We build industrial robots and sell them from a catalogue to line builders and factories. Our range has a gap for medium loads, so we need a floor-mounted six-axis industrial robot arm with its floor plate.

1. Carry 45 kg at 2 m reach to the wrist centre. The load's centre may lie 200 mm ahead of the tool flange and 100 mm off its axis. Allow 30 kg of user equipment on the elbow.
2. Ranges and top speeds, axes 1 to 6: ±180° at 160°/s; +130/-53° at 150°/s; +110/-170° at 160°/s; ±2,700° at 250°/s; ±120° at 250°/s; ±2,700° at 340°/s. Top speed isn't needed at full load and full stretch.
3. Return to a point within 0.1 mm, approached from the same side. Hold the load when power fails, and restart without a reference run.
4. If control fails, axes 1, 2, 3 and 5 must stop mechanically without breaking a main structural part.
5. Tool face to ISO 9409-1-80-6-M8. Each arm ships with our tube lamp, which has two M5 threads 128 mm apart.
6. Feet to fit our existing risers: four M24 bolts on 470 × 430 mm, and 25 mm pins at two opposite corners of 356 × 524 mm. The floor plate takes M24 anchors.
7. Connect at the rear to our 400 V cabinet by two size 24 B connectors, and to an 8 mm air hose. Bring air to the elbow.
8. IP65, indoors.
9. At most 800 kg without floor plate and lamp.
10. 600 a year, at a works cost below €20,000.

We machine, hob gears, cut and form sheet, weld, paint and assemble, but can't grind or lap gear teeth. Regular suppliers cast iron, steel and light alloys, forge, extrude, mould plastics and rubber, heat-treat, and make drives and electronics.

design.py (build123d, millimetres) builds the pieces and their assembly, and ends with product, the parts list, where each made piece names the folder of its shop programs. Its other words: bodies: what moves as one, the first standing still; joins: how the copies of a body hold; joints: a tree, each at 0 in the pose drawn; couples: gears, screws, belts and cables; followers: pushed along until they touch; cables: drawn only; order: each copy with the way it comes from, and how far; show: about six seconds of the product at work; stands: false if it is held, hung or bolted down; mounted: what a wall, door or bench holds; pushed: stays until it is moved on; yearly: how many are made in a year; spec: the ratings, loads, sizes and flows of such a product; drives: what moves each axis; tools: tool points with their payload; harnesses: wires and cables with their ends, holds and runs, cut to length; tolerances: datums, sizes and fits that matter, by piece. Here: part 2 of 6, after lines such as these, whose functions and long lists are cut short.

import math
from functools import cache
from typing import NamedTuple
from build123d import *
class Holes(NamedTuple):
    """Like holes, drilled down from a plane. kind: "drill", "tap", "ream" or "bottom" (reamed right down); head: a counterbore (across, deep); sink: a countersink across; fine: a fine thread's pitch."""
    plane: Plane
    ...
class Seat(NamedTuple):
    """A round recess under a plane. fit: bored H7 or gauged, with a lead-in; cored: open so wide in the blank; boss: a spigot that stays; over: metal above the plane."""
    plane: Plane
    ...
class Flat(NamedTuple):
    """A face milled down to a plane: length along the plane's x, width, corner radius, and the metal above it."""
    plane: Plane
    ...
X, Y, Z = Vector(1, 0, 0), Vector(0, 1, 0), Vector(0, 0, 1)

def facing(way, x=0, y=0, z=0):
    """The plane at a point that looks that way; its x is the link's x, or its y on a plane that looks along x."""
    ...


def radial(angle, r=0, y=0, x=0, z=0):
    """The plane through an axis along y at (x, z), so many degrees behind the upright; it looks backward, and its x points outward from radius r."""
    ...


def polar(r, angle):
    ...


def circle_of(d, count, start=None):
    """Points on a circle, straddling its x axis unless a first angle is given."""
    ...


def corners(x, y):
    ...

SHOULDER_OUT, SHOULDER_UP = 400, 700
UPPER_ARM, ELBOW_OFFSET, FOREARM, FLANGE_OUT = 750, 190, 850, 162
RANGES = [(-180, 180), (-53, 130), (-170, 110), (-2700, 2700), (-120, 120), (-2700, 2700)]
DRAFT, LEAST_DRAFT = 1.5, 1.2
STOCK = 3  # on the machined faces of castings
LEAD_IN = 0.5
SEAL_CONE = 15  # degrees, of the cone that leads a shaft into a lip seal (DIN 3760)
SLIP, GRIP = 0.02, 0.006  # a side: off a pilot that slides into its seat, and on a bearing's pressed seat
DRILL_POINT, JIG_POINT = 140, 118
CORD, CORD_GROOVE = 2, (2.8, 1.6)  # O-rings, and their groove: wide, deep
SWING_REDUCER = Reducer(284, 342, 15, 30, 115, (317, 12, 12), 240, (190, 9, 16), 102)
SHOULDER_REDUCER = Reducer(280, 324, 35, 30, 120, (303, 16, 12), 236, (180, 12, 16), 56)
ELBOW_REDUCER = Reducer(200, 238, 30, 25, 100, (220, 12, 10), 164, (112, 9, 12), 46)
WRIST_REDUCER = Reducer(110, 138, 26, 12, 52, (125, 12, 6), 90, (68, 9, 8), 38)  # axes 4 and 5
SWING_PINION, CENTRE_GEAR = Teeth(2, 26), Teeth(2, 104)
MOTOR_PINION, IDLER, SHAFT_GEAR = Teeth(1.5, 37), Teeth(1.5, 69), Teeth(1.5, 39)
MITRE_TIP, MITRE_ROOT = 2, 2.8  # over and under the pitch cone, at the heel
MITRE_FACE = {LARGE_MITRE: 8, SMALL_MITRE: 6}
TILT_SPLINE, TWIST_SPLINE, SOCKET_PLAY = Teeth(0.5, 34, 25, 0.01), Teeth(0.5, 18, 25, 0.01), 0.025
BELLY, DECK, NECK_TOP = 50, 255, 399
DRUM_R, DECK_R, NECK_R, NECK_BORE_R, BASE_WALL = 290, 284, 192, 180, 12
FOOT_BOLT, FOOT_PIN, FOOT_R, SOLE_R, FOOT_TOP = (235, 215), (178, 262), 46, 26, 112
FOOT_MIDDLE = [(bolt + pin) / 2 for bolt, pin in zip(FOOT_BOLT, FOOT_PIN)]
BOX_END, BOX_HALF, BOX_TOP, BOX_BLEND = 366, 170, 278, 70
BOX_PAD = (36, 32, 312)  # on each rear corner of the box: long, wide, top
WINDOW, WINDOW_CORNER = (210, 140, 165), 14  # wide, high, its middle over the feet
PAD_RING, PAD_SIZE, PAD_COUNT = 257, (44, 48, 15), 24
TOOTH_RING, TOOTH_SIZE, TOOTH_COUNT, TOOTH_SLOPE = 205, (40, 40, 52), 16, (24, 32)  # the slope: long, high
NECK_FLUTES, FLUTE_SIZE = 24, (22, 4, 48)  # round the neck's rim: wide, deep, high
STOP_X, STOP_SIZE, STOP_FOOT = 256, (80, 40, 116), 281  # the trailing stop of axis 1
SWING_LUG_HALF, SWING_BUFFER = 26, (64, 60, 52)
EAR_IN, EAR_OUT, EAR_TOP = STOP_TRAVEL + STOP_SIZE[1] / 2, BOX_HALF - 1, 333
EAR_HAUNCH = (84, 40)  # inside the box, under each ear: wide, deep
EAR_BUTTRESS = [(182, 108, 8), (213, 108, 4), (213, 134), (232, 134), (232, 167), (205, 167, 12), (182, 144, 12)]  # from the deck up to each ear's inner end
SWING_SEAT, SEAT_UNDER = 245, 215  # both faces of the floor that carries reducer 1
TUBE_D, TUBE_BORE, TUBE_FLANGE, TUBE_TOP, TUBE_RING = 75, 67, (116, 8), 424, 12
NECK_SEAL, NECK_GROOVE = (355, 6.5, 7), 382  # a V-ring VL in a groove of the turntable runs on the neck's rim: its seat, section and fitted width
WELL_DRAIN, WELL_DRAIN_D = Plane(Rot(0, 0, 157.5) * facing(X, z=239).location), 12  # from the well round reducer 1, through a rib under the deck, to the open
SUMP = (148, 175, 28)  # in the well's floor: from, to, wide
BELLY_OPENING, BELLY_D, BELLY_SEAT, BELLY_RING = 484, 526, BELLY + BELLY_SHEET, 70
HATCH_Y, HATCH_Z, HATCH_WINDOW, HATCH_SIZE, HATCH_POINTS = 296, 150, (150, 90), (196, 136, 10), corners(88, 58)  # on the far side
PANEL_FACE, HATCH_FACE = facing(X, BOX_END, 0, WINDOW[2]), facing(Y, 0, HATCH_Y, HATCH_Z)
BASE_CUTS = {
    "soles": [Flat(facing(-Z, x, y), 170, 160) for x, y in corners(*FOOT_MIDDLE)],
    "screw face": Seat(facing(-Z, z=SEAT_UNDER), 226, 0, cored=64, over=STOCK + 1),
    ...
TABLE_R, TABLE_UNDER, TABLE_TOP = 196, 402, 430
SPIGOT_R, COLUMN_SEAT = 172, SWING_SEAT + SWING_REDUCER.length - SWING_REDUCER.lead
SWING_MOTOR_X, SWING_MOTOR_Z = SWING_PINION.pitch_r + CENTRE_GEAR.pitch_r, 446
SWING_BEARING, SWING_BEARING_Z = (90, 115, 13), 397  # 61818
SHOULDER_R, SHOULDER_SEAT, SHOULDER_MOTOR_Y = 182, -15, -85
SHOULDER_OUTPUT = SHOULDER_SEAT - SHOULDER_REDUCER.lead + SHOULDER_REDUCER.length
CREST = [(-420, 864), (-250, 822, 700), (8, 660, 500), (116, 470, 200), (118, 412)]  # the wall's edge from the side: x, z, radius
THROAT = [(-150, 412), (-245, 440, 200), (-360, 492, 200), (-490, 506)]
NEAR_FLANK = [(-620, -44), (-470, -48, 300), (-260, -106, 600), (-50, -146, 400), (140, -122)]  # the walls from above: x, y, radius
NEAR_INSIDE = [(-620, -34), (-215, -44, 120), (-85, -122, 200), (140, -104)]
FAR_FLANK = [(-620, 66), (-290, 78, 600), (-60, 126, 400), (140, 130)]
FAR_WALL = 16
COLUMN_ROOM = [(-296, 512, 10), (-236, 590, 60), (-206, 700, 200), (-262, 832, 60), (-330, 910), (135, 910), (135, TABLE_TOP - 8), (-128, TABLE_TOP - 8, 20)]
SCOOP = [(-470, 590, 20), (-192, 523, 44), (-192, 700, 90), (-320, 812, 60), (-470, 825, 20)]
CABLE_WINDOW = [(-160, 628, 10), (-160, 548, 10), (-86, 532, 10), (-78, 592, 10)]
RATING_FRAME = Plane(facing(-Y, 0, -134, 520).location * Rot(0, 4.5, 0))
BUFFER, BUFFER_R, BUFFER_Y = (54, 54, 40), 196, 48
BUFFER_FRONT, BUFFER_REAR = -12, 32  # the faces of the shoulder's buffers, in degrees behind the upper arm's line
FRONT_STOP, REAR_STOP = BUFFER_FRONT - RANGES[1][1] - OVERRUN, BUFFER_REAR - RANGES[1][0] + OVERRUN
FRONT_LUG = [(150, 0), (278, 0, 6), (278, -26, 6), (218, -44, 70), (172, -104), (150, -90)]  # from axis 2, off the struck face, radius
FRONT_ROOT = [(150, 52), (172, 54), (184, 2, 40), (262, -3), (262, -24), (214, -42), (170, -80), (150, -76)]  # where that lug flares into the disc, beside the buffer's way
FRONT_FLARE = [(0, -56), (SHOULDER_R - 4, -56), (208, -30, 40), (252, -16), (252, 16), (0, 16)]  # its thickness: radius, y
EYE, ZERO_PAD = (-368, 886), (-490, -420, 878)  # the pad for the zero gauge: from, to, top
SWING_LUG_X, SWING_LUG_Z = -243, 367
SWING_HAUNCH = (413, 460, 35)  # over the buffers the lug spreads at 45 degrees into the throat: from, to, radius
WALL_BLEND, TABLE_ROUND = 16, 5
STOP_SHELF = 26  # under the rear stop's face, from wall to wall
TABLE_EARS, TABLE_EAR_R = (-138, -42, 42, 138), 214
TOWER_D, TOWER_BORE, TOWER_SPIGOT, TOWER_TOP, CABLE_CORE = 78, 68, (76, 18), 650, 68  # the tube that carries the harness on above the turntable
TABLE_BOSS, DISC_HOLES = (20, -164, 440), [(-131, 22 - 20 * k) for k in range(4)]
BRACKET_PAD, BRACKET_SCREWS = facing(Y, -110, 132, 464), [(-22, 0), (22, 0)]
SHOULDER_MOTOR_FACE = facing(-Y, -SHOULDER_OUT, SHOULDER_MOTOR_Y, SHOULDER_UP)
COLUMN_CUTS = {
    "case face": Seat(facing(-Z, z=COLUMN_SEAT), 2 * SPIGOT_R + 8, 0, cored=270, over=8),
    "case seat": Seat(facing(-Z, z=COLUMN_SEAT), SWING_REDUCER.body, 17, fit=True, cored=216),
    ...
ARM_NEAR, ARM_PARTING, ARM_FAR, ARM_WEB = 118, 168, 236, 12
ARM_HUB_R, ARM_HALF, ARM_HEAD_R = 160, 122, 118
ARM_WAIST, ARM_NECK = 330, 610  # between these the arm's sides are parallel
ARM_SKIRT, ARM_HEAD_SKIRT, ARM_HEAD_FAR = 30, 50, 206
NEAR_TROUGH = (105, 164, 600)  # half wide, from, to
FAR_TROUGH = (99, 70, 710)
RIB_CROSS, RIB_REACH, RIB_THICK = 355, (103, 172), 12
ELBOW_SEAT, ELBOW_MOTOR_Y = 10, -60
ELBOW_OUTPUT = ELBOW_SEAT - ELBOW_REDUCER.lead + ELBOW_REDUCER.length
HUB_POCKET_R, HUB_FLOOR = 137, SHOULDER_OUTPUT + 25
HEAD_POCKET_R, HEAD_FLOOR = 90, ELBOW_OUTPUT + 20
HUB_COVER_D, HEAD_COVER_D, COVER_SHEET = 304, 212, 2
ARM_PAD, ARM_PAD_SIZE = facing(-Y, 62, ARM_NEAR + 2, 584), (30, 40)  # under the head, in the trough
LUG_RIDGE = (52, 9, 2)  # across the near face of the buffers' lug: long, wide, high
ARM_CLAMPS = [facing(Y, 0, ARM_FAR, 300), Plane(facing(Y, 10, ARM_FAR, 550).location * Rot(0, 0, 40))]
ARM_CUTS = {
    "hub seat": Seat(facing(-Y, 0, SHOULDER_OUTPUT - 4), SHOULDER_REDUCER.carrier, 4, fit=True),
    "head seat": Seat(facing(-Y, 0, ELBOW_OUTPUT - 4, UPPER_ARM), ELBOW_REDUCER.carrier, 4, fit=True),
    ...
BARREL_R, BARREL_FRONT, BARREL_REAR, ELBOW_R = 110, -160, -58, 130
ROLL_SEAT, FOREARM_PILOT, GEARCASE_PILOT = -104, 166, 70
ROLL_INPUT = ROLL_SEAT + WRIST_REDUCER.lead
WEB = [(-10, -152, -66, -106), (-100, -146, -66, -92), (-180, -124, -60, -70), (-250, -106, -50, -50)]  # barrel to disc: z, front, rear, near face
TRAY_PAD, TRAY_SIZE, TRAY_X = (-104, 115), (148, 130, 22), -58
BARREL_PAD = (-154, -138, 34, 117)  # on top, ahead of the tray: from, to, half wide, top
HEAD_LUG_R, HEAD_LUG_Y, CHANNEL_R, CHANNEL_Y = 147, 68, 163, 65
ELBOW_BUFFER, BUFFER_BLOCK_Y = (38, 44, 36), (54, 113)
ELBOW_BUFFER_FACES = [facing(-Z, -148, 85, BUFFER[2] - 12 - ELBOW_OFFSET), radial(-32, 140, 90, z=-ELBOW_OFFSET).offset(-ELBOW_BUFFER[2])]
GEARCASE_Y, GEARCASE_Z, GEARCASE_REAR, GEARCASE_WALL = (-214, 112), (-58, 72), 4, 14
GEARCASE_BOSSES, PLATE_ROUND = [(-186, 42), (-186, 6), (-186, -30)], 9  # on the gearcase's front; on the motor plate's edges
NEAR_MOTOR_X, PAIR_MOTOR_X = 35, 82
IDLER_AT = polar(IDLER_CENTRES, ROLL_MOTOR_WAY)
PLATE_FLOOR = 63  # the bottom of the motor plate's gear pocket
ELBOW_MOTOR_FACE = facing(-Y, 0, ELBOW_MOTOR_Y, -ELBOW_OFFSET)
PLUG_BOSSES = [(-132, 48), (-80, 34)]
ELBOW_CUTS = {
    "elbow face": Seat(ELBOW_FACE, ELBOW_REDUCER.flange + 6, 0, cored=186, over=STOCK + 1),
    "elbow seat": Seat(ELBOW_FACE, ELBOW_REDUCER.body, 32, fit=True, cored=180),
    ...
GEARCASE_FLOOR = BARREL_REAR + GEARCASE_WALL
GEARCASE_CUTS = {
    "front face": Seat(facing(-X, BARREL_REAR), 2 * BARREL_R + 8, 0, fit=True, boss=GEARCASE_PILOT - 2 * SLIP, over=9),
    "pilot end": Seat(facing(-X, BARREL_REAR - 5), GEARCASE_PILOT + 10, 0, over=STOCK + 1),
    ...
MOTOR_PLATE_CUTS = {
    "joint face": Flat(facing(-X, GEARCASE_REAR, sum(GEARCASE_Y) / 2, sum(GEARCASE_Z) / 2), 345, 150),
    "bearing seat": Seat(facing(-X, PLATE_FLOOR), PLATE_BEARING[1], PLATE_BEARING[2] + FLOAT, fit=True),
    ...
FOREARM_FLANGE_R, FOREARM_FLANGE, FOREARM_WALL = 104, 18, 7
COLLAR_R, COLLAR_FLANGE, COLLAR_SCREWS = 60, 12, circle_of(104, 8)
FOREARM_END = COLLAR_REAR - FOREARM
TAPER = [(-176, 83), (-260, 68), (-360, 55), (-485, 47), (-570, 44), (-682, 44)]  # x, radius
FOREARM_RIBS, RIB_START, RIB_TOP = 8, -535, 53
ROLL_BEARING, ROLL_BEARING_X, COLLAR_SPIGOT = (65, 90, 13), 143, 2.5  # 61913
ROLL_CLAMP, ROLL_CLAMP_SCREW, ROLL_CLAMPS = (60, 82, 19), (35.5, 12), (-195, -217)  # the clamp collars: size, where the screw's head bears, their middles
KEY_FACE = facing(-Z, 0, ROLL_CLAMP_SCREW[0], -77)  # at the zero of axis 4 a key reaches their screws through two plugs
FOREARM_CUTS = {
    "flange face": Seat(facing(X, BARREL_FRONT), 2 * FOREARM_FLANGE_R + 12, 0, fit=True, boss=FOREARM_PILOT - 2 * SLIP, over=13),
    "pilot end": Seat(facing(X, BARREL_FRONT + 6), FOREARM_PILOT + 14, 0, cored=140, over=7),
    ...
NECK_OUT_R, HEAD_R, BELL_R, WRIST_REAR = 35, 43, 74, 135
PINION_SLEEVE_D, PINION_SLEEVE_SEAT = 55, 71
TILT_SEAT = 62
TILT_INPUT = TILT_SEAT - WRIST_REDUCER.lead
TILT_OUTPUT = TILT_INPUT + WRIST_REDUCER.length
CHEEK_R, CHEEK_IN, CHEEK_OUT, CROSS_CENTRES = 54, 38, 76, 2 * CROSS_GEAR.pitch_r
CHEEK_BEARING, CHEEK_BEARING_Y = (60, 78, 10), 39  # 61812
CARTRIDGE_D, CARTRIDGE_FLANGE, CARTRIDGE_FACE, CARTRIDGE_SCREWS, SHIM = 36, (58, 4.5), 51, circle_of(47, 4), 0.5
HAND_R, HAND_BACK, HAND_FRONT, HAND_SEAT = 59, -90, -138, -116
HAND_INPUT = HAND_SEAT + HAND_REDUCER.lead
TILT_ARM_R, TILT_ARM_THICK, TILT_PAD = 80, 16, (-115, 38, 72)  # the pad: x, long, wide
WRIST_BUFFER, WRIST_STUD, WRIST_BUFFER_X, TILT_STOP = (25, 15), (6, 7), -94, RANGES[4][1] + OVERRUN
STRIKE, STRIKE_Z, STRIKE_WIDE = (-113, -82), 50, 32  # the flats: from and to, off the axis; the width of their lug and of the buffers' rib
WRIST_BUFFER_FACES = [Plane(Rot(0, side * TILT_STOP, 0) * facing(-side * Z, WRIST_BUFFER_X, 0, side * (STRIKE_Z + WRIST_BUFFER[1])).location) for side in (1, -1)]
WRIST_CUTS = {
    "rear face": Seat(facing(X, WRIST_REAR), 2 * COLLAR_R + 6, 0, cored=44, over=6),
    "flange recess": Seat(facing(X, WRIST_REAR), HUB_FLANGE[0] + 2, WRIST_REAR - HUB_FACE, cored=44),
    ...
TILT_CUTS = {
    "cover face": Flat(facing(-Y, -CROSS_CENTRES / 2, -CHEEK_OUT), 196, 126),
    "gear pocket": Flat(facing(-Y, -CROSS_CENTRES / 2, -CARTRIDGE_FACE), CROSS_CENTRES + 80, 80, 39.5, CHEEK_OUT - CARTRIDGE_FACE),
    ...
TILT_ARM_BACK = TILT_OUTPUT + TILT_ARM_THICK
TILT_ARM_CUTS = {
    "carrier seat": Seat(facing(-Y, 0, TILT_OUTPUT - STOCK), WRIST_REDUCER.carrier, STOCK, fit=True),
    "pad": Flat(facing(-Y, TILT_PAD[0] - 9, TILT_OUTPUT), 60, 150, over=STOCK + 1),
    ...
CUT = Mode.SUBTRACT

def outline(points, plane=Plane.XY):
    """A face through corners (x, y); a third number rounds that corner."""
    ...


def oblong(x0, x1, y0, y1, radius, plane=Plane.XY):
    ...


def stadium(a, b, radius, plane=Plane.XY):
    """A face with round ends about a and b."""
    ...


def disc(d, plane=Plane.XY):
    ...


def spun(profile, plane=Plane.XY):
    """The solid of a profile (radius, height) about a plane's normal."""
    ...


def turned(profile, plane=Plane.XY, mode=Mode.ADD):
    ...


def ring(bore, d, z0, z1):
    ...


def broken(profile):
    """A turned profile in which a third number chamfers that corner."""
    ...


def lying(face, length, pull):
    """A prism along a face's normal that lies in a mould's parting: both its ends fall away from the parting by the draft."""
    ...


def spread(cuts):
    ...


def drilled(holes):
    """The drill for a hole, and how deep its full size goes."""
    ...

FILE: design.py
def hole_profile(holes):
    drill, deep = drilled(holes)
    point = drill / 2 / math.tan(math.radians(DRILL_POINT / 2)) if drill <= 25 else 0
    r, mouth = holes.d / 2, [(holes.d / 2, 1)]
    if holes.head:
        mouth = [(holes.head[0] / 2, 1), (holes.head[0] / 2, -holes.head[1]), (r, -holes.head[1])]
    if holes.sink:
        mouth = [(holes.sink / 2, 1), (holes.sink / 2, 0), (r, r - holes.sink / 2)]
    if holes.kind == "bottom":
        return [(0, 1), *mouth, (r, -holes.depth), (drill / 2, -deep), (0, -deep - drill / 2 / math.tan(math.radians(JIG_POINT / 2)))]
    pilot = [(drill / 2, -holes.depth), (drill / 2, -deep)] if drill < holes.d else []
    return [(0, 1), *mouth, (r, -holes.depth), *pilot, (0, -deep - point)]


def seat_profile(seat):
    r, inner, top = seat.d / 2, seat.boss / 2, seat.over or 1
    wall = [(r + LEAD_IN, top), (r + LEAD_IN, 0), (r, -LEAD_IN)] if seat.fit and not seat.boss else [(r, top)]
    return [(inner, top), *wall, (r, -seat.depth), (inner, -seat.depth)]


def machine(cuts):
    """Cuts the listed faces, seats and holes from the part that is being built."""
    for _, cut in spread(cuts):
        if isinstance(cut, Flat):
            extrude(oblong(-cut.length / 2, cut.length / 2, -cut.width / 2, cut.width / 2, cut.corner, cut.plane), cut.over, mode=CUT)
        elif isinstance(cut, Seat):
            turned(seat_profile(cut), cut.plane, CUT)
    drills = [place * spun(hole_profile(cut)) for _, cut in spread(cuts) if isinstance(cut, Holes) for place in places(cut)]
    if drills:
        add(drills, mode=CUT)


def places(holes, rise=0):
    """Where the screws of a set of holes bear, so far above its plane."""
    return [holes.plane.location * Pos(x, y, rise) for x, y in holes.points]


def involute(base_r, r):
    angle = math.acos(min(1, base_r / r))
    return math.tan(angle) - angle


def toothed(teeth, z=0, socket=False):
    """The outline of involute teeth, one of them on +x; as a socket, that of the splined hole that takes them."""
    base_r = teeth.pitch_r * math.cos(math.radians(teeth.angle))
    root, tip = (teeth.hub_r, teeth.tip_r + 0.1) if socket else (teeth.root_r, teeth.tip_r)
    thick = math.pi * teeth.module / 2 + (SOCKET_PLAY if socket else -teeth.backlash)
    foot, step, edges = max(root, base_r), 360 / teeth.count, []

    def half(r):
        return math.degrees(thick / 2 / teeth.pitch_r + involute(base_r, teeth.pitch_r) - involute(base_r, r))

    for k in range(teeth.count):
        a = k * step
        for side in (-1, 1):
            edges.append(Edge.make_three_point_arc(*(polar(r, a + side * half(r)) for r in (foot, (foot + tip) / 2, tip))))
            if foot > root:
                edges.append(Edge.make_line(polar(root, a + side * half(foot)), polar(foot, a + side * half(foot))))
        edges.append(Edge.make_three_point_arc(polar(tip, a - half(tip)), polar(tip, a), polar(tip, a + half(tip))))
        edges.append(Edge.make_three_point_arc(polar(root, a + half(foot)), polar(root, a + step / 2), polar(root, a + step - half(foot))))
    return Pos(0, 0, z) * Face(Wire(edges))


def hobbed(teeth, z0, z1):
    """Cuts the gaps between the teeth from z0 to z1."""
    blank = Solid.make_cylinder(teeth.tip_r + 1, z1 - z0, Plane.XY.offset(z0))
    add(blank - Solid.extrude(toothed(teeth, z0 - 1), Z * (z1 - z0 + 2)), mode=CUT)


def splined(teeth, z0, z1):
    extrude(toothed(teeth, z0, socket=True), z1 - z0, dir=Z, mode=CUT)


def keyway(key, z0, z1):
    """A DIN 6885 keyway toward +x."""
    extrude(oblong(0, key[1] + 0.3, -key[0] / 2, key[0] / 2, 0, Plane.XY.offset(z0)), z1 - z0, mode=CUT)


def feather(key, z0, z1):
    """The key that a bought shaft comes with."""
    extrude(stadium((0, z0 + key[0] / 2), (0, z1 - key[0] / 2), key[0] / 2 - 0.01, Plane.YZ.offset(key[1])), -key[0])


def mitre_point(teeth, rise, inward=0):
    """(radius, distance from the apex) on a mitre gear: rise over the pitch cone at the heel, then inward along the face."""
    cone = teeth.pitch_r * math.sqrt(2)
    share = (cone - inward) / cone
    return share * (teeth.pitch_r + rise / math.sqrt(2)), share * (teeth.pitch_r - rise / math.sqrt(2))


def mitre_blank(teeth, bore, back):
    """The head of a mitre gear, from its flat front over the tip cone to its back."""
    toe, heel = mitre_point(teeth, MITRE_TIP, MITRE_FACE[teeth]), mitre_point(teeth, MITRE_TIP)
    return [(bore / 2, toe[1]), toe, heel, (heel[0], heel[1] + 1), (heel[0] + heel[1] + 1 - back, back)]


def mitre_gap(teeth):
    """The gap between two teeth, on the back cone at +x: one flank, the round root, the other flank."""
    cone = teeth.pitch_r * math.sqrt(2)
    base_r = cone * math.cos(math.radians(teeth.angle))

    def flank(rise, side):
        r, z = mitre_point(teeth, rise)
        half = (math.pi * teeth.module / 2 + teeth.backlash) / 2 / cone - involute(base_r, cone) + involute(base_r, cone + rise)
        return Vector(*polar(r, side * math.degrees(half) * math.sqrt(2)), z)

    rises, (r, z) = (MITRE_TIP + 0.4, 0.6, -1.3), mitre_point(teeth, -MITRE_ROOT)
    return [Edge.make_three_point_arc(*(flank(rise, -1) for rise in rises)),
            Edge.make_three_point_arc(flank(rises[-1], -1), (r, 0, z), flank(rises[-1], 1)),
            Edge.make_three_point_arc(*(flank(rise, 1) for rise in rises[::-1]))]


def mitred(teeth):
    """Cuts the gaps of a mitre gear whose apex is the origin; one gap lies on +x."""
    def section(share):
        arcs = [Edge.make_three_point_arc(*(edge @ t * share for t in (0, 0.5, 1))) for edge in mitre_gap(teeth)]
        return Wire([*arcs, Edge.make_line(arcs[-1] @ 1, arcs[0] @ 0)])

    gap = Solid.make_loft([section(0.45), section(1.12)], ruled=True)
    add([Rot(0, 0, 360 * k / teeth.count) * gap for k in range(teeth.count)], mode=CUT)


# ================================================================ castings: each as it leaves the sand, then machined

def foot_outlines(r):
    return Sketch([stadium(bolt, pin, r, Plane.XY.offset(BELLY)) for bolt, pin in zip(corners(*FOOT_BOLT), corners(*FOOT_PIN))])


def box_blend(side, z):
    """The round between the drum and one side of the connector box, at a height; it ends just inside both."""
    r, half = DRUM_R - (DRUM_R - DECK_R) * (z - BELLY) / (DECK - BELLY) - 0.2, BOX_HALF + 6 * (BOX_TOP - z) / (BOX_TOP - BELLY) - 0.2
    centre = Vector(math.sqrt((r + BOX_BLEND) ** 2 - (half + BOX_BLEND) ** 2), side * (half + BOX_BLEND))
    ends = [centre.normalized() * r, Vector(centre.X, side * half)]
    arc = Edge.make_three_point_arc(ends[0], centre + (ends[0] + ends[1] - centre * 2).normalized() * BOX_BLEND, ends[1])
    return Pos(0, 0, z) * Face(Wire([arc, *Wire.make_polygon([ends[1], (ends[0] + ends[1]) * 0.46, ends[0]], close=False).edges()]))


@cache
def base_skin():
    with BuildPart() as part:
        turned([(0, BELLY), (DRUM_R, BELLY), (DECK_R, DECK, 4), (NECK_R + 4, DECK, 6), (NECK_R, NECK_TOP + STOCK), (NECK_BORE_R, NECK_TOP + STOCK),
                (NECK_BORE_R - 4, SWING_SEAT + 4, 8), (0, SWING_SEAT + 4)])
        # connector box, and on it the ramp whose two ears end the trailing stop's travel
        loft([oblong(200, BOX_END + 5.8, -BOX_HALF - 6, BOX_HALF + 6, 16, Plane.XY.offset(BELLY)), oblong(206, BOX_END + 1.5, -BOX_HALF, BOX_HALF, 16, Plane.XY.offset(BOX_TOP))])
        fillet(part.edges().filter_by_position(Axis.Z, BOX_TOP, BOX_TOP), 6)
        loft([oblong(208, BOX_END - 2, -EAR_OUT, EAR_OUT, 16, Plane.XY.offset(BOX_TOP - 8)), oblong(210, STOP_X + 54, 1.4 - EAR_OUT, EAR_OUT - 1.4, 14, Plane.XY.offset(EAR_TOP))])
        extrude(oblong(200, STOP_X + STOP_SIZE[0] / 2 + 3, -EAR_IN, EAR_IN, 3, Plane.XY.offset(BOX_TOP)), 60, taper=-LEAST_DRAFT, mode=CUT)
        long, wide, top = BOX_PAD
        for y in (EAR_OUT - 6 - wide, 6 - EAR_OUT):
            extrude(oblong(BOX_END - 8 - long, BOX_END - 8, y, y + wide, 10, Plane.XY.offset(BOX_TOP - 1)), top + 1 - BOX_TOP, taper=3)
        # each ear has a buttress, and the drum flows into both sides of the box
        for side in (1, -1):
            extrude(outline([(x, side * y, *r) for x, y, *r in EAR_BUTTRESS], Plane.XY.offset(DECK - 1)), EAR_TOP - DECK - 5, taper=LEAST_DRAFT)
            loft([box_blend(side, z) for z in (BELLY, DECK - 5)])
        # flutes round the neck's rim
        wide, deep, high = FLUTE_SIZE
        flute = oblong(NECK_R - deep + 2, NECK_R + 10, -wide / 2, wide / 2, 2, Plane.XY.offset(NECK_TOP - high))
        extrude(Sketch([Rot(0, 0, 360 * (k + 0.5) / NECK_FLUTES) * flute for k in range(NECK_FLUTES)]), high + STOCK + 1, taper=-DRAFT, mode=CUT)
        # the hatch's boss
        loft([oblong(-110, 110, 230, HATCH_Y + 5.8, 8, Plane.XY.offset(BELLY)), oblong(-106, 106, 234, HATCH_Y + 2, 8, Plane.XY.offset(HATCH_Z + 76))])
        # feet, and their soles
        plan = (foot_outlines(FOOT_R) + disc(2 * DRUM_R - 3, Plane.XY.offset(BELLY))).face()
        extrude(plan.fillet_2d(16, [v for v in plan.vertices() if abs(math.hypot(v.X, v.Y) - DRUM_R + 1.5) < 0.01 and abs(v.Y) > 1]), FOOT_TOP + 2 - BELLY, Z, taper=DRAFT)
        extrude(foot_outlines(SOLE_R), -BELLY - STOCK, taper=DRAFT)
        fillet([e for e in part.edges().filter_by_position(Axis.Z, FOOT_TOP + 2, FOOT_TOP + 2) if math.hypot(e.center().X, e.center().Y) > DRUM_R], 8)
        # the ring of pads for stop blocks, and the sloping teeth round the neck's root
        for r, (long, wide, high), count, first, slope in ((PAD_RING, PAD_SIZE, PAD_COUNT, 3, None), (TOOTH_RING, TOOTH_SIZE, TOOTH_COUNT, 2, TOOTH_SLOPE)):
            pad = Solid.extrude_taper(oblong(r - long / 2, r + long / 2, -wide / 2, wide / 2, 5, Plane.XY.offset(DECK - 1)), Z * (high + 1), 3)
            if slope:
                pad = pad.split(Plane((r + long / 2 - slope[0], 0, DECK + high), z_dir=(slope[1], 0, slope[0])), Keep.BOTTOM)
            add([Rot(0, 0, 360 * k / count) * pad for k in range(first, count + 1 - first)])
        sump = Plane(WELL_DRAIN.origin + Z * (-0.5 - WELL_DRAIN_D / 2), WELL_DRAIN.z_dir, Z)
        extrude(oblong(*SUMP[:2], -SUMP[2] / 2, SUMP[2] / 2, 6, sump.offset(24)), -24, taper=3, mode=CUT)
    return part.part


@cache
def base_room():
    """The hollow under the deck, with the belly's opening, the cable hole and the two windows"""
    with BuildPart() as part:
        turned([(0, BELLY - 1), (BELLY_OPENING / 2, BELLY - 1), (BELLY_OPENING / 2, BELLY_RING, 3), (DRUM_R - BASE_WALL - 1, BELLY_RING, 6), (DECK_R - BASE_WALL, DECK - BASE_WALL, 16),
                (200, DECK - BASE_WALL, 20), (170, SEAT_UNDER - STOCK, 20), (34, SEAT_UNDER - STOCK), (33, DECK + 20), (0, DECK + 20)])
        extrude(oblong(220, BOX_END - 20, BASE_WALL - BOX_HALF, BOX_HALF - BASE_WALL, 16, Plane.XY.offset(BELLY_RING)), BOX_TOP - BELLY_RING - BASE_WALL - 1)
        roof, (wide, deep) = BOX_TOP - BASE_WALL, EAR_HAUNCH
        for side in (1, -1):
            wall = side * (BOX_HALF - BASE_WALL + 1)
            extrude(outline([(wall, roof), (wall - side * wide, roof), (wall, roof - deep)], facing(X, 206)), BOX_END - 206, dir=X, mode=CUT)
        extrude(outline([(-20, 10), (-15, -16, 8), (15, -16, 8), (20, 10)], WELL_DRAIN.offset(SUMP[0])), DRUM_R - SUMP[0], mode=CUT)
        for face, (wide, high, *_) in ((PANEL_FACE, WINDOW), (HATCH_FACE, HATCH_WINDOW)):
            extrude(oblong(-wide / 2, wide / 2, -high / 2, high / 2, WINDOW_CORNER, face.offset(-45)), 60)
        for place in places(BASE_CUTS["clamp screws"]):
            turned([(0, 0), (11, 0), (16, -135), (0, -135)], Plane(place), CUT)
    return part.part


def foot_finger(x, y):
    return spun([(0, -STOCK - 1), (11, -STOCK - 1), (9.5, FOOT_TOP - 24, 5), (0, FOOT_TOP - 24)], facing(Z, x, y))


PAD_HOLES = Holes(facing(Z, z=DECK + PAD_SIZE[2]), circle_of(2 * PAD_RING, PAD_COUNT, 0)[3:-2], 12, 16, "tap")


def make_base():
    with BuildPart() as part:
        add(base_skin())
        add(base_room(), mode=CUT)
        add([foot_finger(x, y) for x, y in corners(*FOOT_MIDDLE)], mode=CUT)  # the feet are cored out from below
        machine({**BASE_CUTS, "pad holes": PAD_HOLES})
    return part.part


def flanks(near, far):
    """All that lies between two lines of the column's plan."""
    return Solid.extrude(outline(near + far[::-1], Plane.XY.offset(COLUMN_SEAT)), Z * 620)


def both_ways(face, near, far):
    """A lug on the parting, drafted to both sides."""
    extrude(face, near, taper=DRAFT)
    extrude(face, -far, taper=DRAFT)


def wall_blend():
    """The round in which the near wall runs out into the turntable."""
    plan = outline([*NEAR_FLANK[2:], (NEAR_FLANK[-1][0], 0), (-400, 0), NEAR_FLANK[1][:2]], Plane.XY.offset(TABLE_TOP - 4))
    foot = Wire([edge for edge in plan.edges() if edge.center().Y < -115])
    across = Plane(foot @ 0, (foot % 0).cross(Z) * math.copysign(1, (foot % 0).X), (foot % 0) * -math.copysign(1, (foot % 0).X))
    section = outline([(-6, -4), (WALL_BLEND + 4, -4), (WALL_BLEND + 4, -1), (1.5, 2, WALL_BLEND), (-0.5, WALL_BLEND + 4), (-6, WALL_BLEND + 4)], across)
    reach = outline([(-TABLE_R, 0), (-TABLE_R, -TABLE_R), (60, -TABLE_R), (104, -124), (104, 0)], Plane.XY.offset(TABLE_UNDER)) & disc(2 * (TABLE_R - TABLE_ROUND - 1), Plane.XY.offset(TABLE_UNDER))
    return Solid.sweep(section, foot) & Solid.extrude(reach.face(), Z * 60)


@cache
def column_skin():
    side = facing(-Y)
    axis = facing(Y, -SHOULDER_OUT, 0, SHOULDER_UP)
    with BuildPart() as part:
        # the two walls and the throat between them
        both_ways(outline(CREST + THROAT, side), 160, 140)
        add(flanks(NEAR_FLANK, FAR_FLANK), mode=Mode.INTERSECT)
        near = [f.edges() for f in part.faces() if f.normal_at().Y < -0.8]
        fillet([e for e in part.edges() if sum(e in edges for edges in near) == 1], 10)
        add(Solid.extrude(outline(COLUMN_ROOM, side.offset(200)), Y * 400) & flanks(NEAR_INSIDE, [(p[0], p[1] - FAR_WALL, *p[2:]) for p in FAR_FLANK]), mode=CUT)
        # the far wall ends at the rear stop, and leaves room for the upper arm's hub
        stop = [radial(REAR_STOP, r, 0, -SHOULDER_OUT, SHOULDER_UP).origin for r in (0, 250)]
        extrude(outline([(-620, SHOULDER_UP), *((p.X, p.Z) for p in stop), (-60, 560, 200), (-30, TABLE_TOP - 12), (150, TABLE_TOP - 12), (150, 950), (-620, 950)],
                        side.offset(-SHOULDER_SEAT - STOCK)), -200, mode=CUT)
        extrude(outline(SCOOP, side.offset(68)), 75, taper=-22, mode=CUT)
        shelf = radial(REAR_STOP, BUFFER_R, 0, -SHOULDER_OUT, SHOULDER_UP)
        add(Solid.extrude(oblong(-40, BUFFER[0] / 2 + 8, -150, 150, 0, shelf), shelf.z_dir * STOP_SHELF)
            & flanks([(x, y - 2, *r) for x, y, *r in NEAR_INSIDE], [(x, y - FAR_WALL / 2, *r) for x, y, *r in FAR_FLANK]))
        # shoulder disc, motor pad, grease boss, lifting eye and the front stop
        turned([(0, -72), (140, -72, 90), (SHOULDER_R - 1, -58, 14), (SHOULDER_R, SHOULDER_SEAT + STOCK), (0, SHOULDER_SEAT + STOCK)], axis)
        extrude(oblong(-97, 97, -97, 97, 12, SHOULDER_MOTOR_FACE.offset(-28)), 28 + STOCK, taper=4)
        grease = Plane(places(COLUMN_CUTS["grease hole"])[0])
        turned([(0, -20), (18, -20), (15, STOCK), (0, STOCK)], grease)
        extrude(outline([(EYE[0] - 36, 845), (EYE[0] + 32, 835), (EYE[0] + 20, EYE[1] + 24, 8), (EYE[0] - 22, EYE[1] + 24, 8)], side.offset(22)), 29, taper=DRAFT)
        extrude(oblong(*ZERO_PAD[:2], 835, ZERO_PAD[2], 5, side.offset(22)), 44, taper=DRAFT)
        lug = radial(FRONT_STOP, 0, 0, -SHOULDER_OUT, SHOULDER_UP)
        lug = Plane(lug.origin, lug.x_dir, Y)
        both_ways(outline(FRONT_LUG, lug), 72, 20)
        add([Solid.extrude_taper(outline(FRONT_ROOT, lug), pull * 60, DRAFT) & spun(FRONT_FLARE, axis) for pull in (Y, -Y)])
        turned([(0, SHOULDER_SEAT + STOCK), (ARM_HUB_R + 4, SHOULDER_SEAT + STOCK), (ARM_HUB_R + 8, 130), (0, 130)], axis, CUT)
        turned([(0, -54), (SHOULDER_REDUCER.body / 2 - STOCK - 1, -54, 6), (SHOULDER_REDUCER.body / 2 - STOCK, 0), (0, 0)], axis, CUT)
        # cable window, and the frame of the rating plate
        extrude(outline(CABLE_WINDOW, side.offset(50)), 100, taper=-2, mode=CUT)
        frame = [Solid.extrude_taper(oblong(-x, x, -z, z, 3, RATING_FRAME), RATING_FRAME.z_dir * 8, taper) for x, z, taper in ((54, 27, 12), (46, 19, -12))]
        add(frame[0] - frame[1])
        extrude(stadium(*BRACKET_SCREWS, 15, BRACKET_PAD), -27, taper=-4)
        # turntable with its four ears, spigot, the V-ring's seat, motor pad, the tower's pad, a boss and the stop lug
        table = lying(disc(2 * TABLE_R, Plane.XY.offset(TABLE_UNDER)), TABLE_TOP - TABLE_UNDER, Y)
        for half in table.split(side, Keep.BOTH):
            add(half.fillet(TABLE_ROUND, half.edges().filter_by(GeomType.ELLIPSE).sort_by(Axis.Z)[-1:]))
        add(wall_blend())
        for angle in TABLE_EARS:
            x, y = polar(TABLE_EAR_R, angle)
            ear = [stadium((x, y), root, 22, Plane.XY.offset(TABLE_UNDER)) for root in (polar(TABLE_R - 30, angle), (1.015 * x, 0.4 * y))]
            add(lying((ear[0] + ear[1]).face(), TABLE_TOP - TABLE_UNDER, Y))
        add(lying(disc(2 * SPIGOT_R, Plane.XY.offset(COLUMN_SEAT - 5.8)), 76, Y))
        add(lying(disc(NECK_SEAL[0] + 2 * STOCK, Plane.XY.offset(NECK_TOP - 6)), 22, Y))
        add(lying(oblong(-91, 91, -91, 91, 24, facing(Z, SWING_MOTOR_X, 0, TABLE_UNDER)), SWING_MOTOR_Z + STOCK + 0.8 - TABLE_UNDER, Y))
        add(lying(disc(TOWER_D + 26, Plane.XY.offset(TABLE_UNDER)), SWING_MOTOR_Z + STOCK - TABLE_UNDER, Y))
        x, y, z = TABLE_BOSS
        add(lying(outline([(x - 14, y - 14, 12), (x + 14, y - 14, 12), (x + 17, y + 36), (x - 17, y + 36)], Plane.XY.offset(TABLE_UNDER + 4)), z - TABLE_UNDER - 0.5, Y))
        (long, high, _), (low, top, radius) = SWING_BUFFER, SWING_HAUNCH
        half = [(SWING_LUG_HALF, SWING_LUG_Z - high / 2), (SWING_LUG_HALF, low, radius), (SWING_LUG_HALF + top - low, top)]
        add(lying(outline([(0, SWING_LUG_Z - high / 2 - 0.7), *half, *((-p[0], *p[1:]) for p in half[::-1])], facing(X, SWING_LUG_X - long / 2 - 1)), long + 2, Y))
    return part.part


@cache
def column_room():
    """The room of reducer 1 and the centre gear, and the cable hole"""
    r = SWING_REDUCER.body / 2 - STOCK
    return spun([(0, COLUMN_SEAT - 10), (r, COLUMN_SEAT - 10), (r, COLUMN_SEAT + 14, 4), (CENTRE_GEAR.tip_r + 5, COLUMN_SEAT + 14), (CENTRE_GEAR.tip_r + 5, SWING_BEARING_Z, 4),
                 (CABLE_CORE / 2, SWING_BEARING_Z), (CABLE_CORE / 2, SWING_MOTOR_Z + 10), (0, SWING_MOTOR_Z + 10)])


def make_column():
    with BuildPart() as part:
        add(column_skin())
        add(column_room(), mode=CUT)
        machine(COLUMN_CUTS)
    return part.part


SHOULDER_BUFFER_FACES = [Plane(radial(BUFFER_FRONT, BUFFER_R, BUFFER_Y).location * Rot(180, 0, 0)).offset(-BUFFER[2]), radial(BUFFER_REAR, BUFFER_R, BUFFER_Y).offset(-BUFFER[2])]

LUG_FACE = Plane(Rot(0, (BUFFER_FRONT + BUFFER_REAR) / 2, 0) * facing(-Y, 0, ARM_SKIRT + 2, BUFFER_R).location)


def elbow_at(bend):
    """The elbow's frame in the upper arm's."""
    return Pos(0, 0, UPPER_ARM) * Rot(0, 90 + bend, 0) * Pos(0, 0, ELBOW_OFFSET)


def head_lug():
    """The outline of the stop of axis 3: each flank lies where a buffer's face arrives."""
    tip, ends = facing(Y, 0, HEAD_LUG_Y, UPPER_ARM), []
    for seat, size, bend in zip(ELBOW_BUFFER_FACES, (BUFFER, ELBOW_BUFFER), (RANGES[2][0] - 1, RANGES[2][1] + 1)):
        face = Plane(tip.location.inverse() * elbow_at(bend) * seat.offset(size[2]).location)
        outward = face.x_dir * math.copysign(1, face.x_dir.dot(face.origin))
        ends.append([tuple(face.origin + outward * (r - face.origin.dot(outward)))[:2] for r in (ARM_HEAD_R - 10, HEAD_LUG_R - 1)])
    return outline([(*p, 2) for p in ends[0] + ends[1][::-1]], tip)

@cache
def upper_arm_skin():
    parting = facing(-Y, 0, ARM_PARTING)
    with BuildPart() as part:
        half = [(ARM_HUB_R - 10, 0), (ARM_HALF, ARM_WAIST, 1500), (ARM_HALF, ARM_NECK, 600), (ARM_HEAD_R - 10, UPPER_ARM)]
        both_ways(outline(half + [(-p[0], *p[1:]) for p in half[::-1]], parting), ARM_PARTING - ARM_NEAR, ARM_FAR - ARM_PARTING)
        for group, radius in ((0, 15), (-1, 10)):
            fillet([e for e in part.edges().group_by(Axis.Y)[group] if abs(e.center().X) > 50], radius)
        # the far side falls toward the head
        extrude(outline([(ARM_FAR + 6, ARM_NECK - 24), (ARM_HEAD_FAR, UPPER_ARM - ARM_HEAD_R + 2, 20), (ARM_HEAD_FAR, 900), (ARM_FAR + 6, 900)], facing(X)), 200, both=True, mode=CUT)
        # a trough on each side of the web, crossed by two ribs
        for way, y, (wide, *ends) in ((Y, ARM_NEAR, NEAR_TROUGH), (-Y, ARM_FAR, FAR_TROUGH)):
            deep = abs(y - ARM_PARTING) - ARM_WEB / 2
            mouth = facing(-Y, 0, y - way.Y)
            trough = Solid.extrude_taper(oblong(-wide, wide, *ends, 36, mouth), way * (deep + 1), 12 if way == Y else 3)
            add(trough.fillet(12, trough.edges().group_by(Axis((0, 0, 0), way))[-1]), mode=CUT)
            for hand in (1, -1):
                tips = [(hand * s * RIB_REACH[0], RIB_CROSS + s * RIB_REACH[1]) for s in (1, -1)]
                rib = Solid.extrude_taper(stadium(*tips, RIB_THICK / 2 + 3, parting), -way * (deep + 2), 3)
                add(rib.fillet(5, rib.edges().group_by(Axis((0, 0, 0), way))[0]))
        for place in places(ARM_CUTS["accessory holes"]):
            turned([(0, 0), (10, 0, 2), (14, -34), (0, -34)], Plane(place))
        wide, long = ARM_PAD_SIZE
        extrude(oblong(-wide / 2, wide / 2, -long / 2, long / 2, 5, ARM_PAD), ARM_PAD.origin.Y - ARM_PARTING, taper=-8)
        for face in ARM_CLAMPS:
            extrude(stadium((-44, 0), (44, 0), 17, face.offset(ARM_PARTING - ARM_FAR)), ARM_FAR - ARM_PARTING, taper=2)
        # the two hubs: a skirt over each reducer, a pocket for its screws
        for z, r, skirt, output, reducer, far, cover, pocket, floor in (
                (0, ARM_HUB_R, ARM_SKIRT, SHOULDER_OUTPUT, SHOULDER_REDUCER, ARM_FAR, HUB_COVER_D, HUB_POCKET_R, HUB_FLOOR),
                (UPPER_ARM, ARM_HEAD_R, ARM_HEAD_SKIRT, ELBOW_OUTPUT, ELBOW_REDUCER, ARM_HEAD_FAR, HEAD_COVER_D, HEAD_POCKET_R, HEAD_FLOOR)):
            axis, inside, rim = facing(Y, 0, 0, z), reducer.body / 2 + 3, far + 2 + STOCK
            turned([(0, output - 4), (inside, output - 4, 3), (inside + 1, skirt), (r - 4, skirt, 3), (r, ARM_PARTING), (cover / 2 + 2, rim), (0, rim)], axis)
            turned([(0, floor + STOCK), (pocket - 4, floor + STOCK, 12), (pocket, rim + 1), (0, rim + 1)], axis, CUT)
        # the lug that carries the shoulder's buffers
        lug = [face.from_local_coords((reach, 0)) for face, reaches in zip(SHOULDER_BUFFER_FACES, ((-50, 28), (28, -50))) for reach in reaches]
        seat = outline([(p.X, p.Z, 4) for p in lug], facing(-Y, 0, BUFFER_Y))
        extrude(seat, BUFFER_Y - ARM_SKIRT - 2, taper=LEAST_DRAFT)
        extrude(seat, BUFFER_Y - ARM_PARTING + 4, taper=-LEAST_DRAFT)
        long, wide, high = LUG_RIDGE
        extrude(stadium((-long / 2, 0), (long / 2, 0), wide / 2, LUG_FACE.offset(-1)), high + 1, taper=15)
        extrude(head_lug(), ARM_NEAR + 4 - HEAD_LUG_Y, taper=-LEAST_DRAFT)
    return part.part


ARM_BUFFER_HOLES = [Holes(face, [(0, 0)], 8, 14, "tap") for face in SHOULDER_BUFFER_FACES]
LUG_HOLES = Holes(LUG_FACE, [(0, -12), (0, 12)], 6, 10, "tap")


def make_upper_arm():
    with BuildPart() as part:
        add(upper_arm_skin())
        machine({**ARM_CUTS, "buffer screws": ARM_BUFFER_HOLES, "lug holes": LUG_HOLES})
    return part.part


def buffer_block():
    """The outline of the block between the elbow's two buffers, which hangs from the barrel."""
    front, rear = ELBOW_BUFFER_FACES
    seats = [face.from_local_coords((reach, 0)) for face, reach in ((front, -30), (front, 27), (rear, -22), (rear, 24))]
    return outline([*((p.X, p.Z) for p in seats), (-120, -50), (BARREL_FRONT + 3, -50), (BARREL_FRONT + 3, -112), (seats[0].X, -140)], facing(-Y, 0, BUFFER_BLOCK_Y[1]))


def channel(parting, way):
    """What the channel of the upper arm's lug takes from the gearcase and the motor plate"""
    extrude(oblong(CHANNEL_Y, 150, -90, HEAD_LUG_R + 3.5 - ELBOW_OFFSET, 3, facing(X, parting - way)), way * 95, taper=-LEAST_DRAFT, mode=CUT)


@cache
def elbow_skin():
    axis, side = facing(Y, 0, 0, -ELBOW_OFFSET), facing(-Y)
    with BuildPart() as part:
        add(lying(disc(2 * BARREL_R, facing(X, BARREL_FRONT - 5)), BARREL_REAR - BARREL_FRONT + 10, Y))
        turned([(0, -52), (ELBOW_R - 2, -52, 14), (ELBOW_R, 0), (ELBOW_R - 0.5, ELBOW_SEAT + STOCK), (0, ELBOW_SEAT + STOCK)], axis)
        # the web that sweeps from the barrel down to the disc
        loft([outline([(front, 0), (front + 4, near, 30), (rear - 4, near, 12), (rear, 0), (rear - 1, ELBOW_SEAT), (front + 1, ELBOW_SEAT)], Plane.XY.offset(z))
              for z, front, rear, near in WEB])
        extrude(oblong(-92, 92, -92, 92, 25, ELBOW_MOTOR_FACE.offset(STOCK)), 60, taper=-4, mode=CUT)
        extrude(oblong(-90, 90, -90, 90, 24, ELBOW_MOTOR_FACE.offset(-20)), 20 + STOCK, taper=3)
        # bosses, two ribs, the tray's pad and the pad ahead of it
        for x, z in PLUG_BOSSES:
            turned([(0, 80), (19, 80), (15, BARREL_R + 5), (0, BARREL_R + 5)], facing(-Y, x, 0, z))
        extrude(stadium((BARREL_FRONT + 18, 4), (BARREL_REAR - 22, 4), 8, side.offset(BARREL_R - 6)), 14, taper=15)
        extrude(stadium((BARREL_FRONT + 24, 78), (BARREL_FRONT + 54, 78), 9, side.offset(60)), 28, taper=4)
        add(lying(oblong(-26, 26, -46, 46, 8, facing(Z, TRAY_PAD[0], 0, 90)), TRAY_PAD[1] + STOCK - 90, Y))
        front, rear, half, top = BARREL_PAD
        both_ways(oblong(front, rear, 90, top, 4, side), half, half)
        # room for reducer 3 and for the upper arm's skirt and lug, then the buffers' block
        turned([(0, ELBOW_SEAT + STOCK), (ELBOW_REDUCER.flange / 2 + 4, ELBOW_SEAT + STOCK), (ELBOW_REDUCER.flange / 2 + 6, CHANNEL_Y), (CHANNEL_R, CHANNEL_Y), (CHANNEL_R + 2, 120), (0, 120)], axis, CUT)
        extrude(buffer_block(), BUFFER_BLOCK_Y[1] - BUFFER_BLOCK_Y[0])
        turned([(0, ELBOW_SEAT + STOCK), (ELBOW_REDUCER.flange / 2 + 6, ELBOW_SEAT + STOCK + 30), (ELBOW_REDUCER.flange / 2 + 8, 120), (0, 120)], axis, CUT)
    return part.part


@cache
def elbow_rooms():
    """The barrel's hollow and that of reducer 3"""
    r, s = FOREARM_PILOT / 2 - 5, WRIST_REDUCER.body / 2 - STOCK
    barrel = spun([(0, BARREL_FRONT - 10), (r, BARREL_FRONT - 10), (r, ROLL_SEAT - STOCK, 4), (s, ROLL_SEAT - STOCK), (s, ROLL_INPUT - 1, 4),
                   (GEARCASE_PILOT / 2 - 4, ROLL_INPUT - 1), (GEARCASE_PILOT / 2 - 4, BARREL_REAR + 10), (0, BARREL_REAR + 10)], facing(X))
    r = ELBOW_REDUCER.body / 2 - STOCK
    return barrel, spun([(0, -30), (r - 3, -30, 8), (r, 0), (r - 1, ELBOW_SEAT + 35), (0, ELBOW_SEAT + 35)], facing(Y, 0, 0, -ELBOW_OFFSET))


def make_elbow_housing():
    with BuildPart() as part:
        add(elbow_skin())
        add(list(elbow_rooms()), mode=CUT)
        machine(ELBOW_CUTS)
    return part.part


@cache
def gearcase_skin():
    mouth = facing(X, GEARCASE_REAR + STOCK)
    with BuildPart() as part:
        extrude(oblong(*GEARCASE_Y, *GEARCASE_Z, 22, mouth), BARREL_REAR - 2 - mouth.origin.X, taper=DRAFT)
        fillet(part.edges().group_by(Axis.X)[0], 8)
        channel(mouth.origin.X, -1)
        turned([(0, 0), (GEARCASE_PILOT / 2 + 4, 0), (GEARCASE_PILOT / 2 + STOCK, 5 + STOCK), (0, 5 + STOCK)], facing(-X, BARREL_REAR))
        for y, z in GEARCASE_BOSSES:
            turned([(0, 0), (12, 0), (10, 9, 3), (0, 9)], facing(-X, BARREL_REAR, y, z))
    return part.part


@cache
def gearcase_room():
    """The gears' room, round the idler's boss"""
    mouth, deep = facing(X, GEARCASE_REAR + STOCK), GEARCASE_REAR + STOCK - GEARCASE_FLOOR
    with BuildPart() as part:
        extrude(stadium((-160, 10), (56, 10), 42, mouth), -deep, taper=2)
        turned([(0, 0), (IDLER.tip_r + 4, 0), (IDLER.tip_r + 2, -deep), (0, -deep)], facing(X, mouth.origin.X, *IDLER_AT))
        turned([(0, -1), (20, -1), (18, 14), (0, 14)], facing(X, GEARCASE_FLOOR, *IDLER_AT), CUT)
        fillet(part.edges().group_by(Axis.X)[0], 3)
    return part.part


def make_gearcase():
    with BuildPart() as part:
        add(gearcase_skin())
        add(gearcase_room(), mode=CUT)
        machine(GEARCASE_CUTS)
    return part.part


@cache
def motor_plate_skin():
    joint = facing(X, GEARCASE_REAR - STOCK)
    with BuildPart() as part:
        extrude(oblong(GEARCASE_Y[0] - 2, GEARCASE_Y[1], GEARCASE_Z[0], GEARCASE_Z[1] + 2, 14, joint), PAIR_MOTOR_X + STOCK - joint.origin.X, taper=LEAST_DRAFT)
        extrude(outline([(NEAR_MOTOR_X + STOCK, -230), (NEAR_MOTOR_X + STOCK, -108.5), (PAIR_MOTOR_X + 5, -107), (PAIR_MOTOR_X + 5, -230)]), 100, both=True, mode=CUT)
        fillet([e for x in (NEAR_MOTOR_X, PAIR_MOTOR_X) for e in part.edges().filter_by_position(Axis.X, x + STOCK - 0.1, x + STOCK + 0.1) if abs(e.center().Y + 108) > 2], PLATE_ROUND)
        channel(joint.origin.X, 1)
    return part.part


def motor_plate_room():
    with BuildPart() as part:
        extrude(stadium((-56, 8), (56, 8), 43, facing(X, GEARCASE_REAR - STOCK)), PLATE_FLOOR - GEARCASE_REAR + STOCK, taper=DRAFT)
        fillet(part.edges().group_by(Axis.X)[-1], 3)
    return part.part


def make_motor_plate():
    with BuildPart() as part:
        add(motor_plate_skin())
        add(motor_plate_room(), mode=CUT)
        machine(MOTOR_PLATE_CUTS)
    return part.part


def tapered(rows):
    """The half section of a round body along x whose outline flows through rows (x, radius)."""
    flank = Edge.make_spline([Vector(x, r) for x, r in rows])
    return Face(Wire([flank, *Wire.make_polygon([rows[-1], (rows[-1][0], 0), (rows[0][0], 0), rows[0]], close=False).edges()]))


@cache
def forearm_skin():
    with BuildPart() as part:
        revolve(Rot(22.5, 0, 0) * tapered(TAPER), Axis.X)
        for face, r, thick, pilot, long in ((facing(X, BARREL_FRONT), FOREARM_FLANGE_R, FOREARM_FLANGE, FOREARM_PILOT, 6), (facing(-X, FOREARM_END), COLLAR_R, COLLAR_FLANGE, ROLL_BEARING[1], 3)):
            turned([(0, -thick), (r, -thick, 2), (r, -4), (0, -4)], face)
            add([lying(disc(2 * r, face.offset(-8)), 9 + STOCK, Z), lying(disc(pilot + 2 * STOCK, face.offset(-4)), long + 5 + STOCK, Z)])
        # ribs, which run out into the taper
        rib = Solid.make_loft([outline([(-15, top - 15), (0, top + 3, 5), (15, top - 15)], facing(X, x)).outer_wire()
                               for x, top in ((FOREARM_END + 6, RIB_TOP), (RIB_START - 25, RIB_TOP - 2), (RIB_START, RIB_TOP - 9))], ruled=True)
        add([Rot(360 * k / FOREARM_RIBS, 0, 0) * rib for k in range(FOREARM_RIBS)])
        extrude(stadium(*((x, 0) for x in ROLL_CLAMPS), 10, KEY_FACE), -22, taper=-4)
    return part.part


@cache
def forearm_room():
    with BuildPart() as part:
        revolve(tapered([(BARREL_FRONT + 14, 76), *((x - 8, r - FOREARM_WALL - 1) for x, r in TAPER[:-1]), (FOREARM_END - 10, 35)]), Axis.X)
    return part.part


def make_forearm():
    with BuildPart() as part:
        add(forearm_skin())
        add(forearm_room(), mode=CUT)
        machine(FOREARM_CUTS)
    return part.part


@cache
def wrist_skin():
    stub = CHEEK_BEARING[0] / 2 + STOCK
    with BuildPart() as part:
        turned([(0, 1 - CHEEK_IN), (HEAD_R - 1, 4 - CHEEK_IN, 5), (HEAD_R, 10, 20), (56, 24, 24), (BELL_R, 32, 8), (BELL_R, TILT_SEAT - 8), (0, TILT_SEAT - 8)], facing(Y))
        turned([(0, 10), (NECK_OUT_R - 3, 10), (NECK_OUT_R, 60), (NECK_OUT_R, 93, 16), (COLLAR_R - 1, 119, 8), (COLLAR_R - 1, WRIST_REAR - 6), (0, WRIST_REAR - 6)], facing(X))
        add(lying(disc(2 * BELL_R, facing(Y, 0, TILT_SEAT - 14)), 19, Z))
        add(lying(disc(2 * COLLAR_R - 2, facing(X, WRIST_REAR - 10)), 14, Z))
        add(lying(disc(2 * stub, facing(-Y, 0, -30)), CARTRIDGE_FACE + STOCK - 30, Z))
        # the rib that seats the two buffers
        low, high = (WRIST_BUFFER_FACES[0].from_local_coords((side * (WRIST_BUFFER[0] / 2 + 1), 0, 2)) for side in (1, -1))
        half = [(low.X, low.Z), (high.X, high.Z, 1), (WRIST_REAR - 12, high.Z - 3)]
        add(lying(outline([*half, *((p[0], -p[1], *p[2:]) for p in half[::-1])], facing(-Y, 0, STRIKE_WIDE / 2)), STRIKE_WIDE, Z))
    return part.part


@cache
def wrist_room():
    """The mitre gears' room, open three ways"""
    r = WRIST_REDUCER.body / 2 - STOCK
    with BuildPart() as part:
        turned([(0, -CARTRIDGE_FACE - 8), (15, -CARTRIDGE_FACE - 8), (15, -21), (33, -21, 8), (33, TILT_INPUT + 2), (r, TILT_INPUT + 2, 4), (r, TILT_SEAT + 10), (0, TILT_SEAT + 10)], facing(Y))
        turned(ring(0, PINION_SLEEVE_D - 2 * STOCK, 10, WRIST_REAR + 10), facing(X))
    return part.part


def make_wrist_body():
    with BuildPart() as part:
        add(wrist_skin())
        add(wrist_room(), mode=CUT)
        machine(WRIST_CUTS)
    return part.part


@cache
def tilt_skin():
    x, long, wide = TILT_PAD
    with BuildPart() as part:
        add(lying(stadium((0, 0), (-CROSS_CENTRES, 0), CHEEK_R, facing(-Y, 0, -CHEEK_IN)), CHEEK_OUT + STOCK - CHEEK_IN, Z))
        # the barrel of axis 6, and the nose over its mitre gears
        turned([(0, -66), (24, -70, 12), (28, HAND_BACK + 2, 4), (HAND_R, HAND_BACK, 4), (HAND_R, HAND_FRONT + 8), (0, HAND_FRONT + 8)], facing(X))
        add(lying(disc(2 * HAND_R, facing(X, HAND_FRONT - 4)), 18, Z))
        # the flats that meet the buffers, and the lug that carries them on behind the barrel
        front, rear = STRIKE
        for side in (1, -1):
            extrude(oblong(front, rear, 3 - CHEEK_IN, CHEEK_IN - 3, 0, facing(side * Z, z=side * STRIKE_Z)), HAND_R - STRIKE_Z + 1, taper=-4, mode=CUT)
        add(lying(outline([(HAND_BACK - 2, -STRIKE_Z), (rear, -STRIKE_Z, 3), (rear + 1.2, 0), (rear, STRIKE_Z, 3), (HAND_BACK - 2, STRIKE_Z)], facing(-Y, 0, STRIKE_WIDE / 2)), STRIKE_WIDE, Z))
        turned([(0, -1), (23.5, 1, 6), (24.5, CHEEK_IN + 4), (0, CHEEK_IN + 4)], facing(-Y, -CROSS_CENTRES))
        pad = [(x - long / 2 - 1, 0), (x - long / 2, -wide / 2, 6), (x + long / 2, -wide / 2, 6), (x + long / 2 + 1, 0), (x + long / 2, wide / 2, 6), (x - long / 2, wide / 2, 6)]
        add(lying(outline(pad, facing(Y, 0, 40)), TILT_OUTPUT + STOCK - 40, Z))
        add(lying(disc(19, TILT_CUTS["grease hole"].plane.offset(-16)), 16, Z))
    return part.part


def tilt_room():
    return spun([(0, HAND_FRONT - 10), (38, HAND_FRONT - 10), (38, HAND_INPUT - STOCK, 5), (0, HAND_INPUT - STOCK)], facing(X))


def make_tilt_housing():
    with BuildPart() as part:
        add(tilt_skin())
        add(tilt_room(), mode=CUT)
        machine(TILT_CUTS)
    return part.part


@cache
def tilt_arm_skin():
    """The far cheek of the wrist."""
    inner, skirt = TILT_OUTPUT - STOCK, WRIST_REDUCER.flange / 2 + 2.5
    with BuildPart() as part:
        turned([(0, inner), (skirt, inner, 3), (skirt + 1, TILT_SEAT + 2), (TILT_ARM_R - 1, TILT_SEAT + 2), (TILT_ARM_R, inner), (TILT_ARM_R - 1, TILT_ARM_BACK - 9, 5), (TILT_ARM_R - 15, TILT_ARM_BACK, 12), (0, TILT_ARM_BACK)], facing(Y))
        extrude(outline([(-24, -54), (-24, 54), (HAND_FRONT + 2, 36, 12), (HAND_FRONT + 2, -36, 12)], facing(Y, 0, inner)), TILT_ARM_BACK - inner, taper=3)
    return part.part


def make_tilt_arm():
    with BuildPart() as part:
        add(tilt_arm_skin())
        machine(TILT_ARM_CUTS)
    return part.part


# ================================================================ turned pieces and gears
# A profile (radius, z, chamfer) runs from the bore's low end over the outside to its high end, and back through the bore.

def seal_cone(rise):
    """The length of the cone that lifts a seal's lip so far."""
    return rise / math.tan(math.radians(SEAL_CONE))


TUBE_NOSE = 2.2
CABLE_TUBE = broken([(TUBE_BORE / 2, -TUBE_FLANGE[1], 3), (TUBE_FLANGE[0] / 2, -TUBE_FLANGE[1], 1), (TUBE_FLANGE[0] / 2, 0), (TUBE_D / 2 - SLIP, 0),
                     *((TUBE_D / 2 - deep, TUBE_RING + side * CORD_GROOVE[0] / 2) for deep, side in ((SLIP, -1), (CORD_GROOVE[1], -1), (CORD_GROOVE[1], 1), (SLIP, 1))),
                     (TUBE_D / 2 - SLIP, TUBE_TOP - SEAT_UNDER - seal_cone(TUBE_NOSE)), (TUBE_D / 2 - SLIP - TUBE_NOSE, TUBE_TOP - SEAT_UNDER), (TUBE_BORE / 2, TUBE_TOP - SEAT_UNDER, 0.8)])
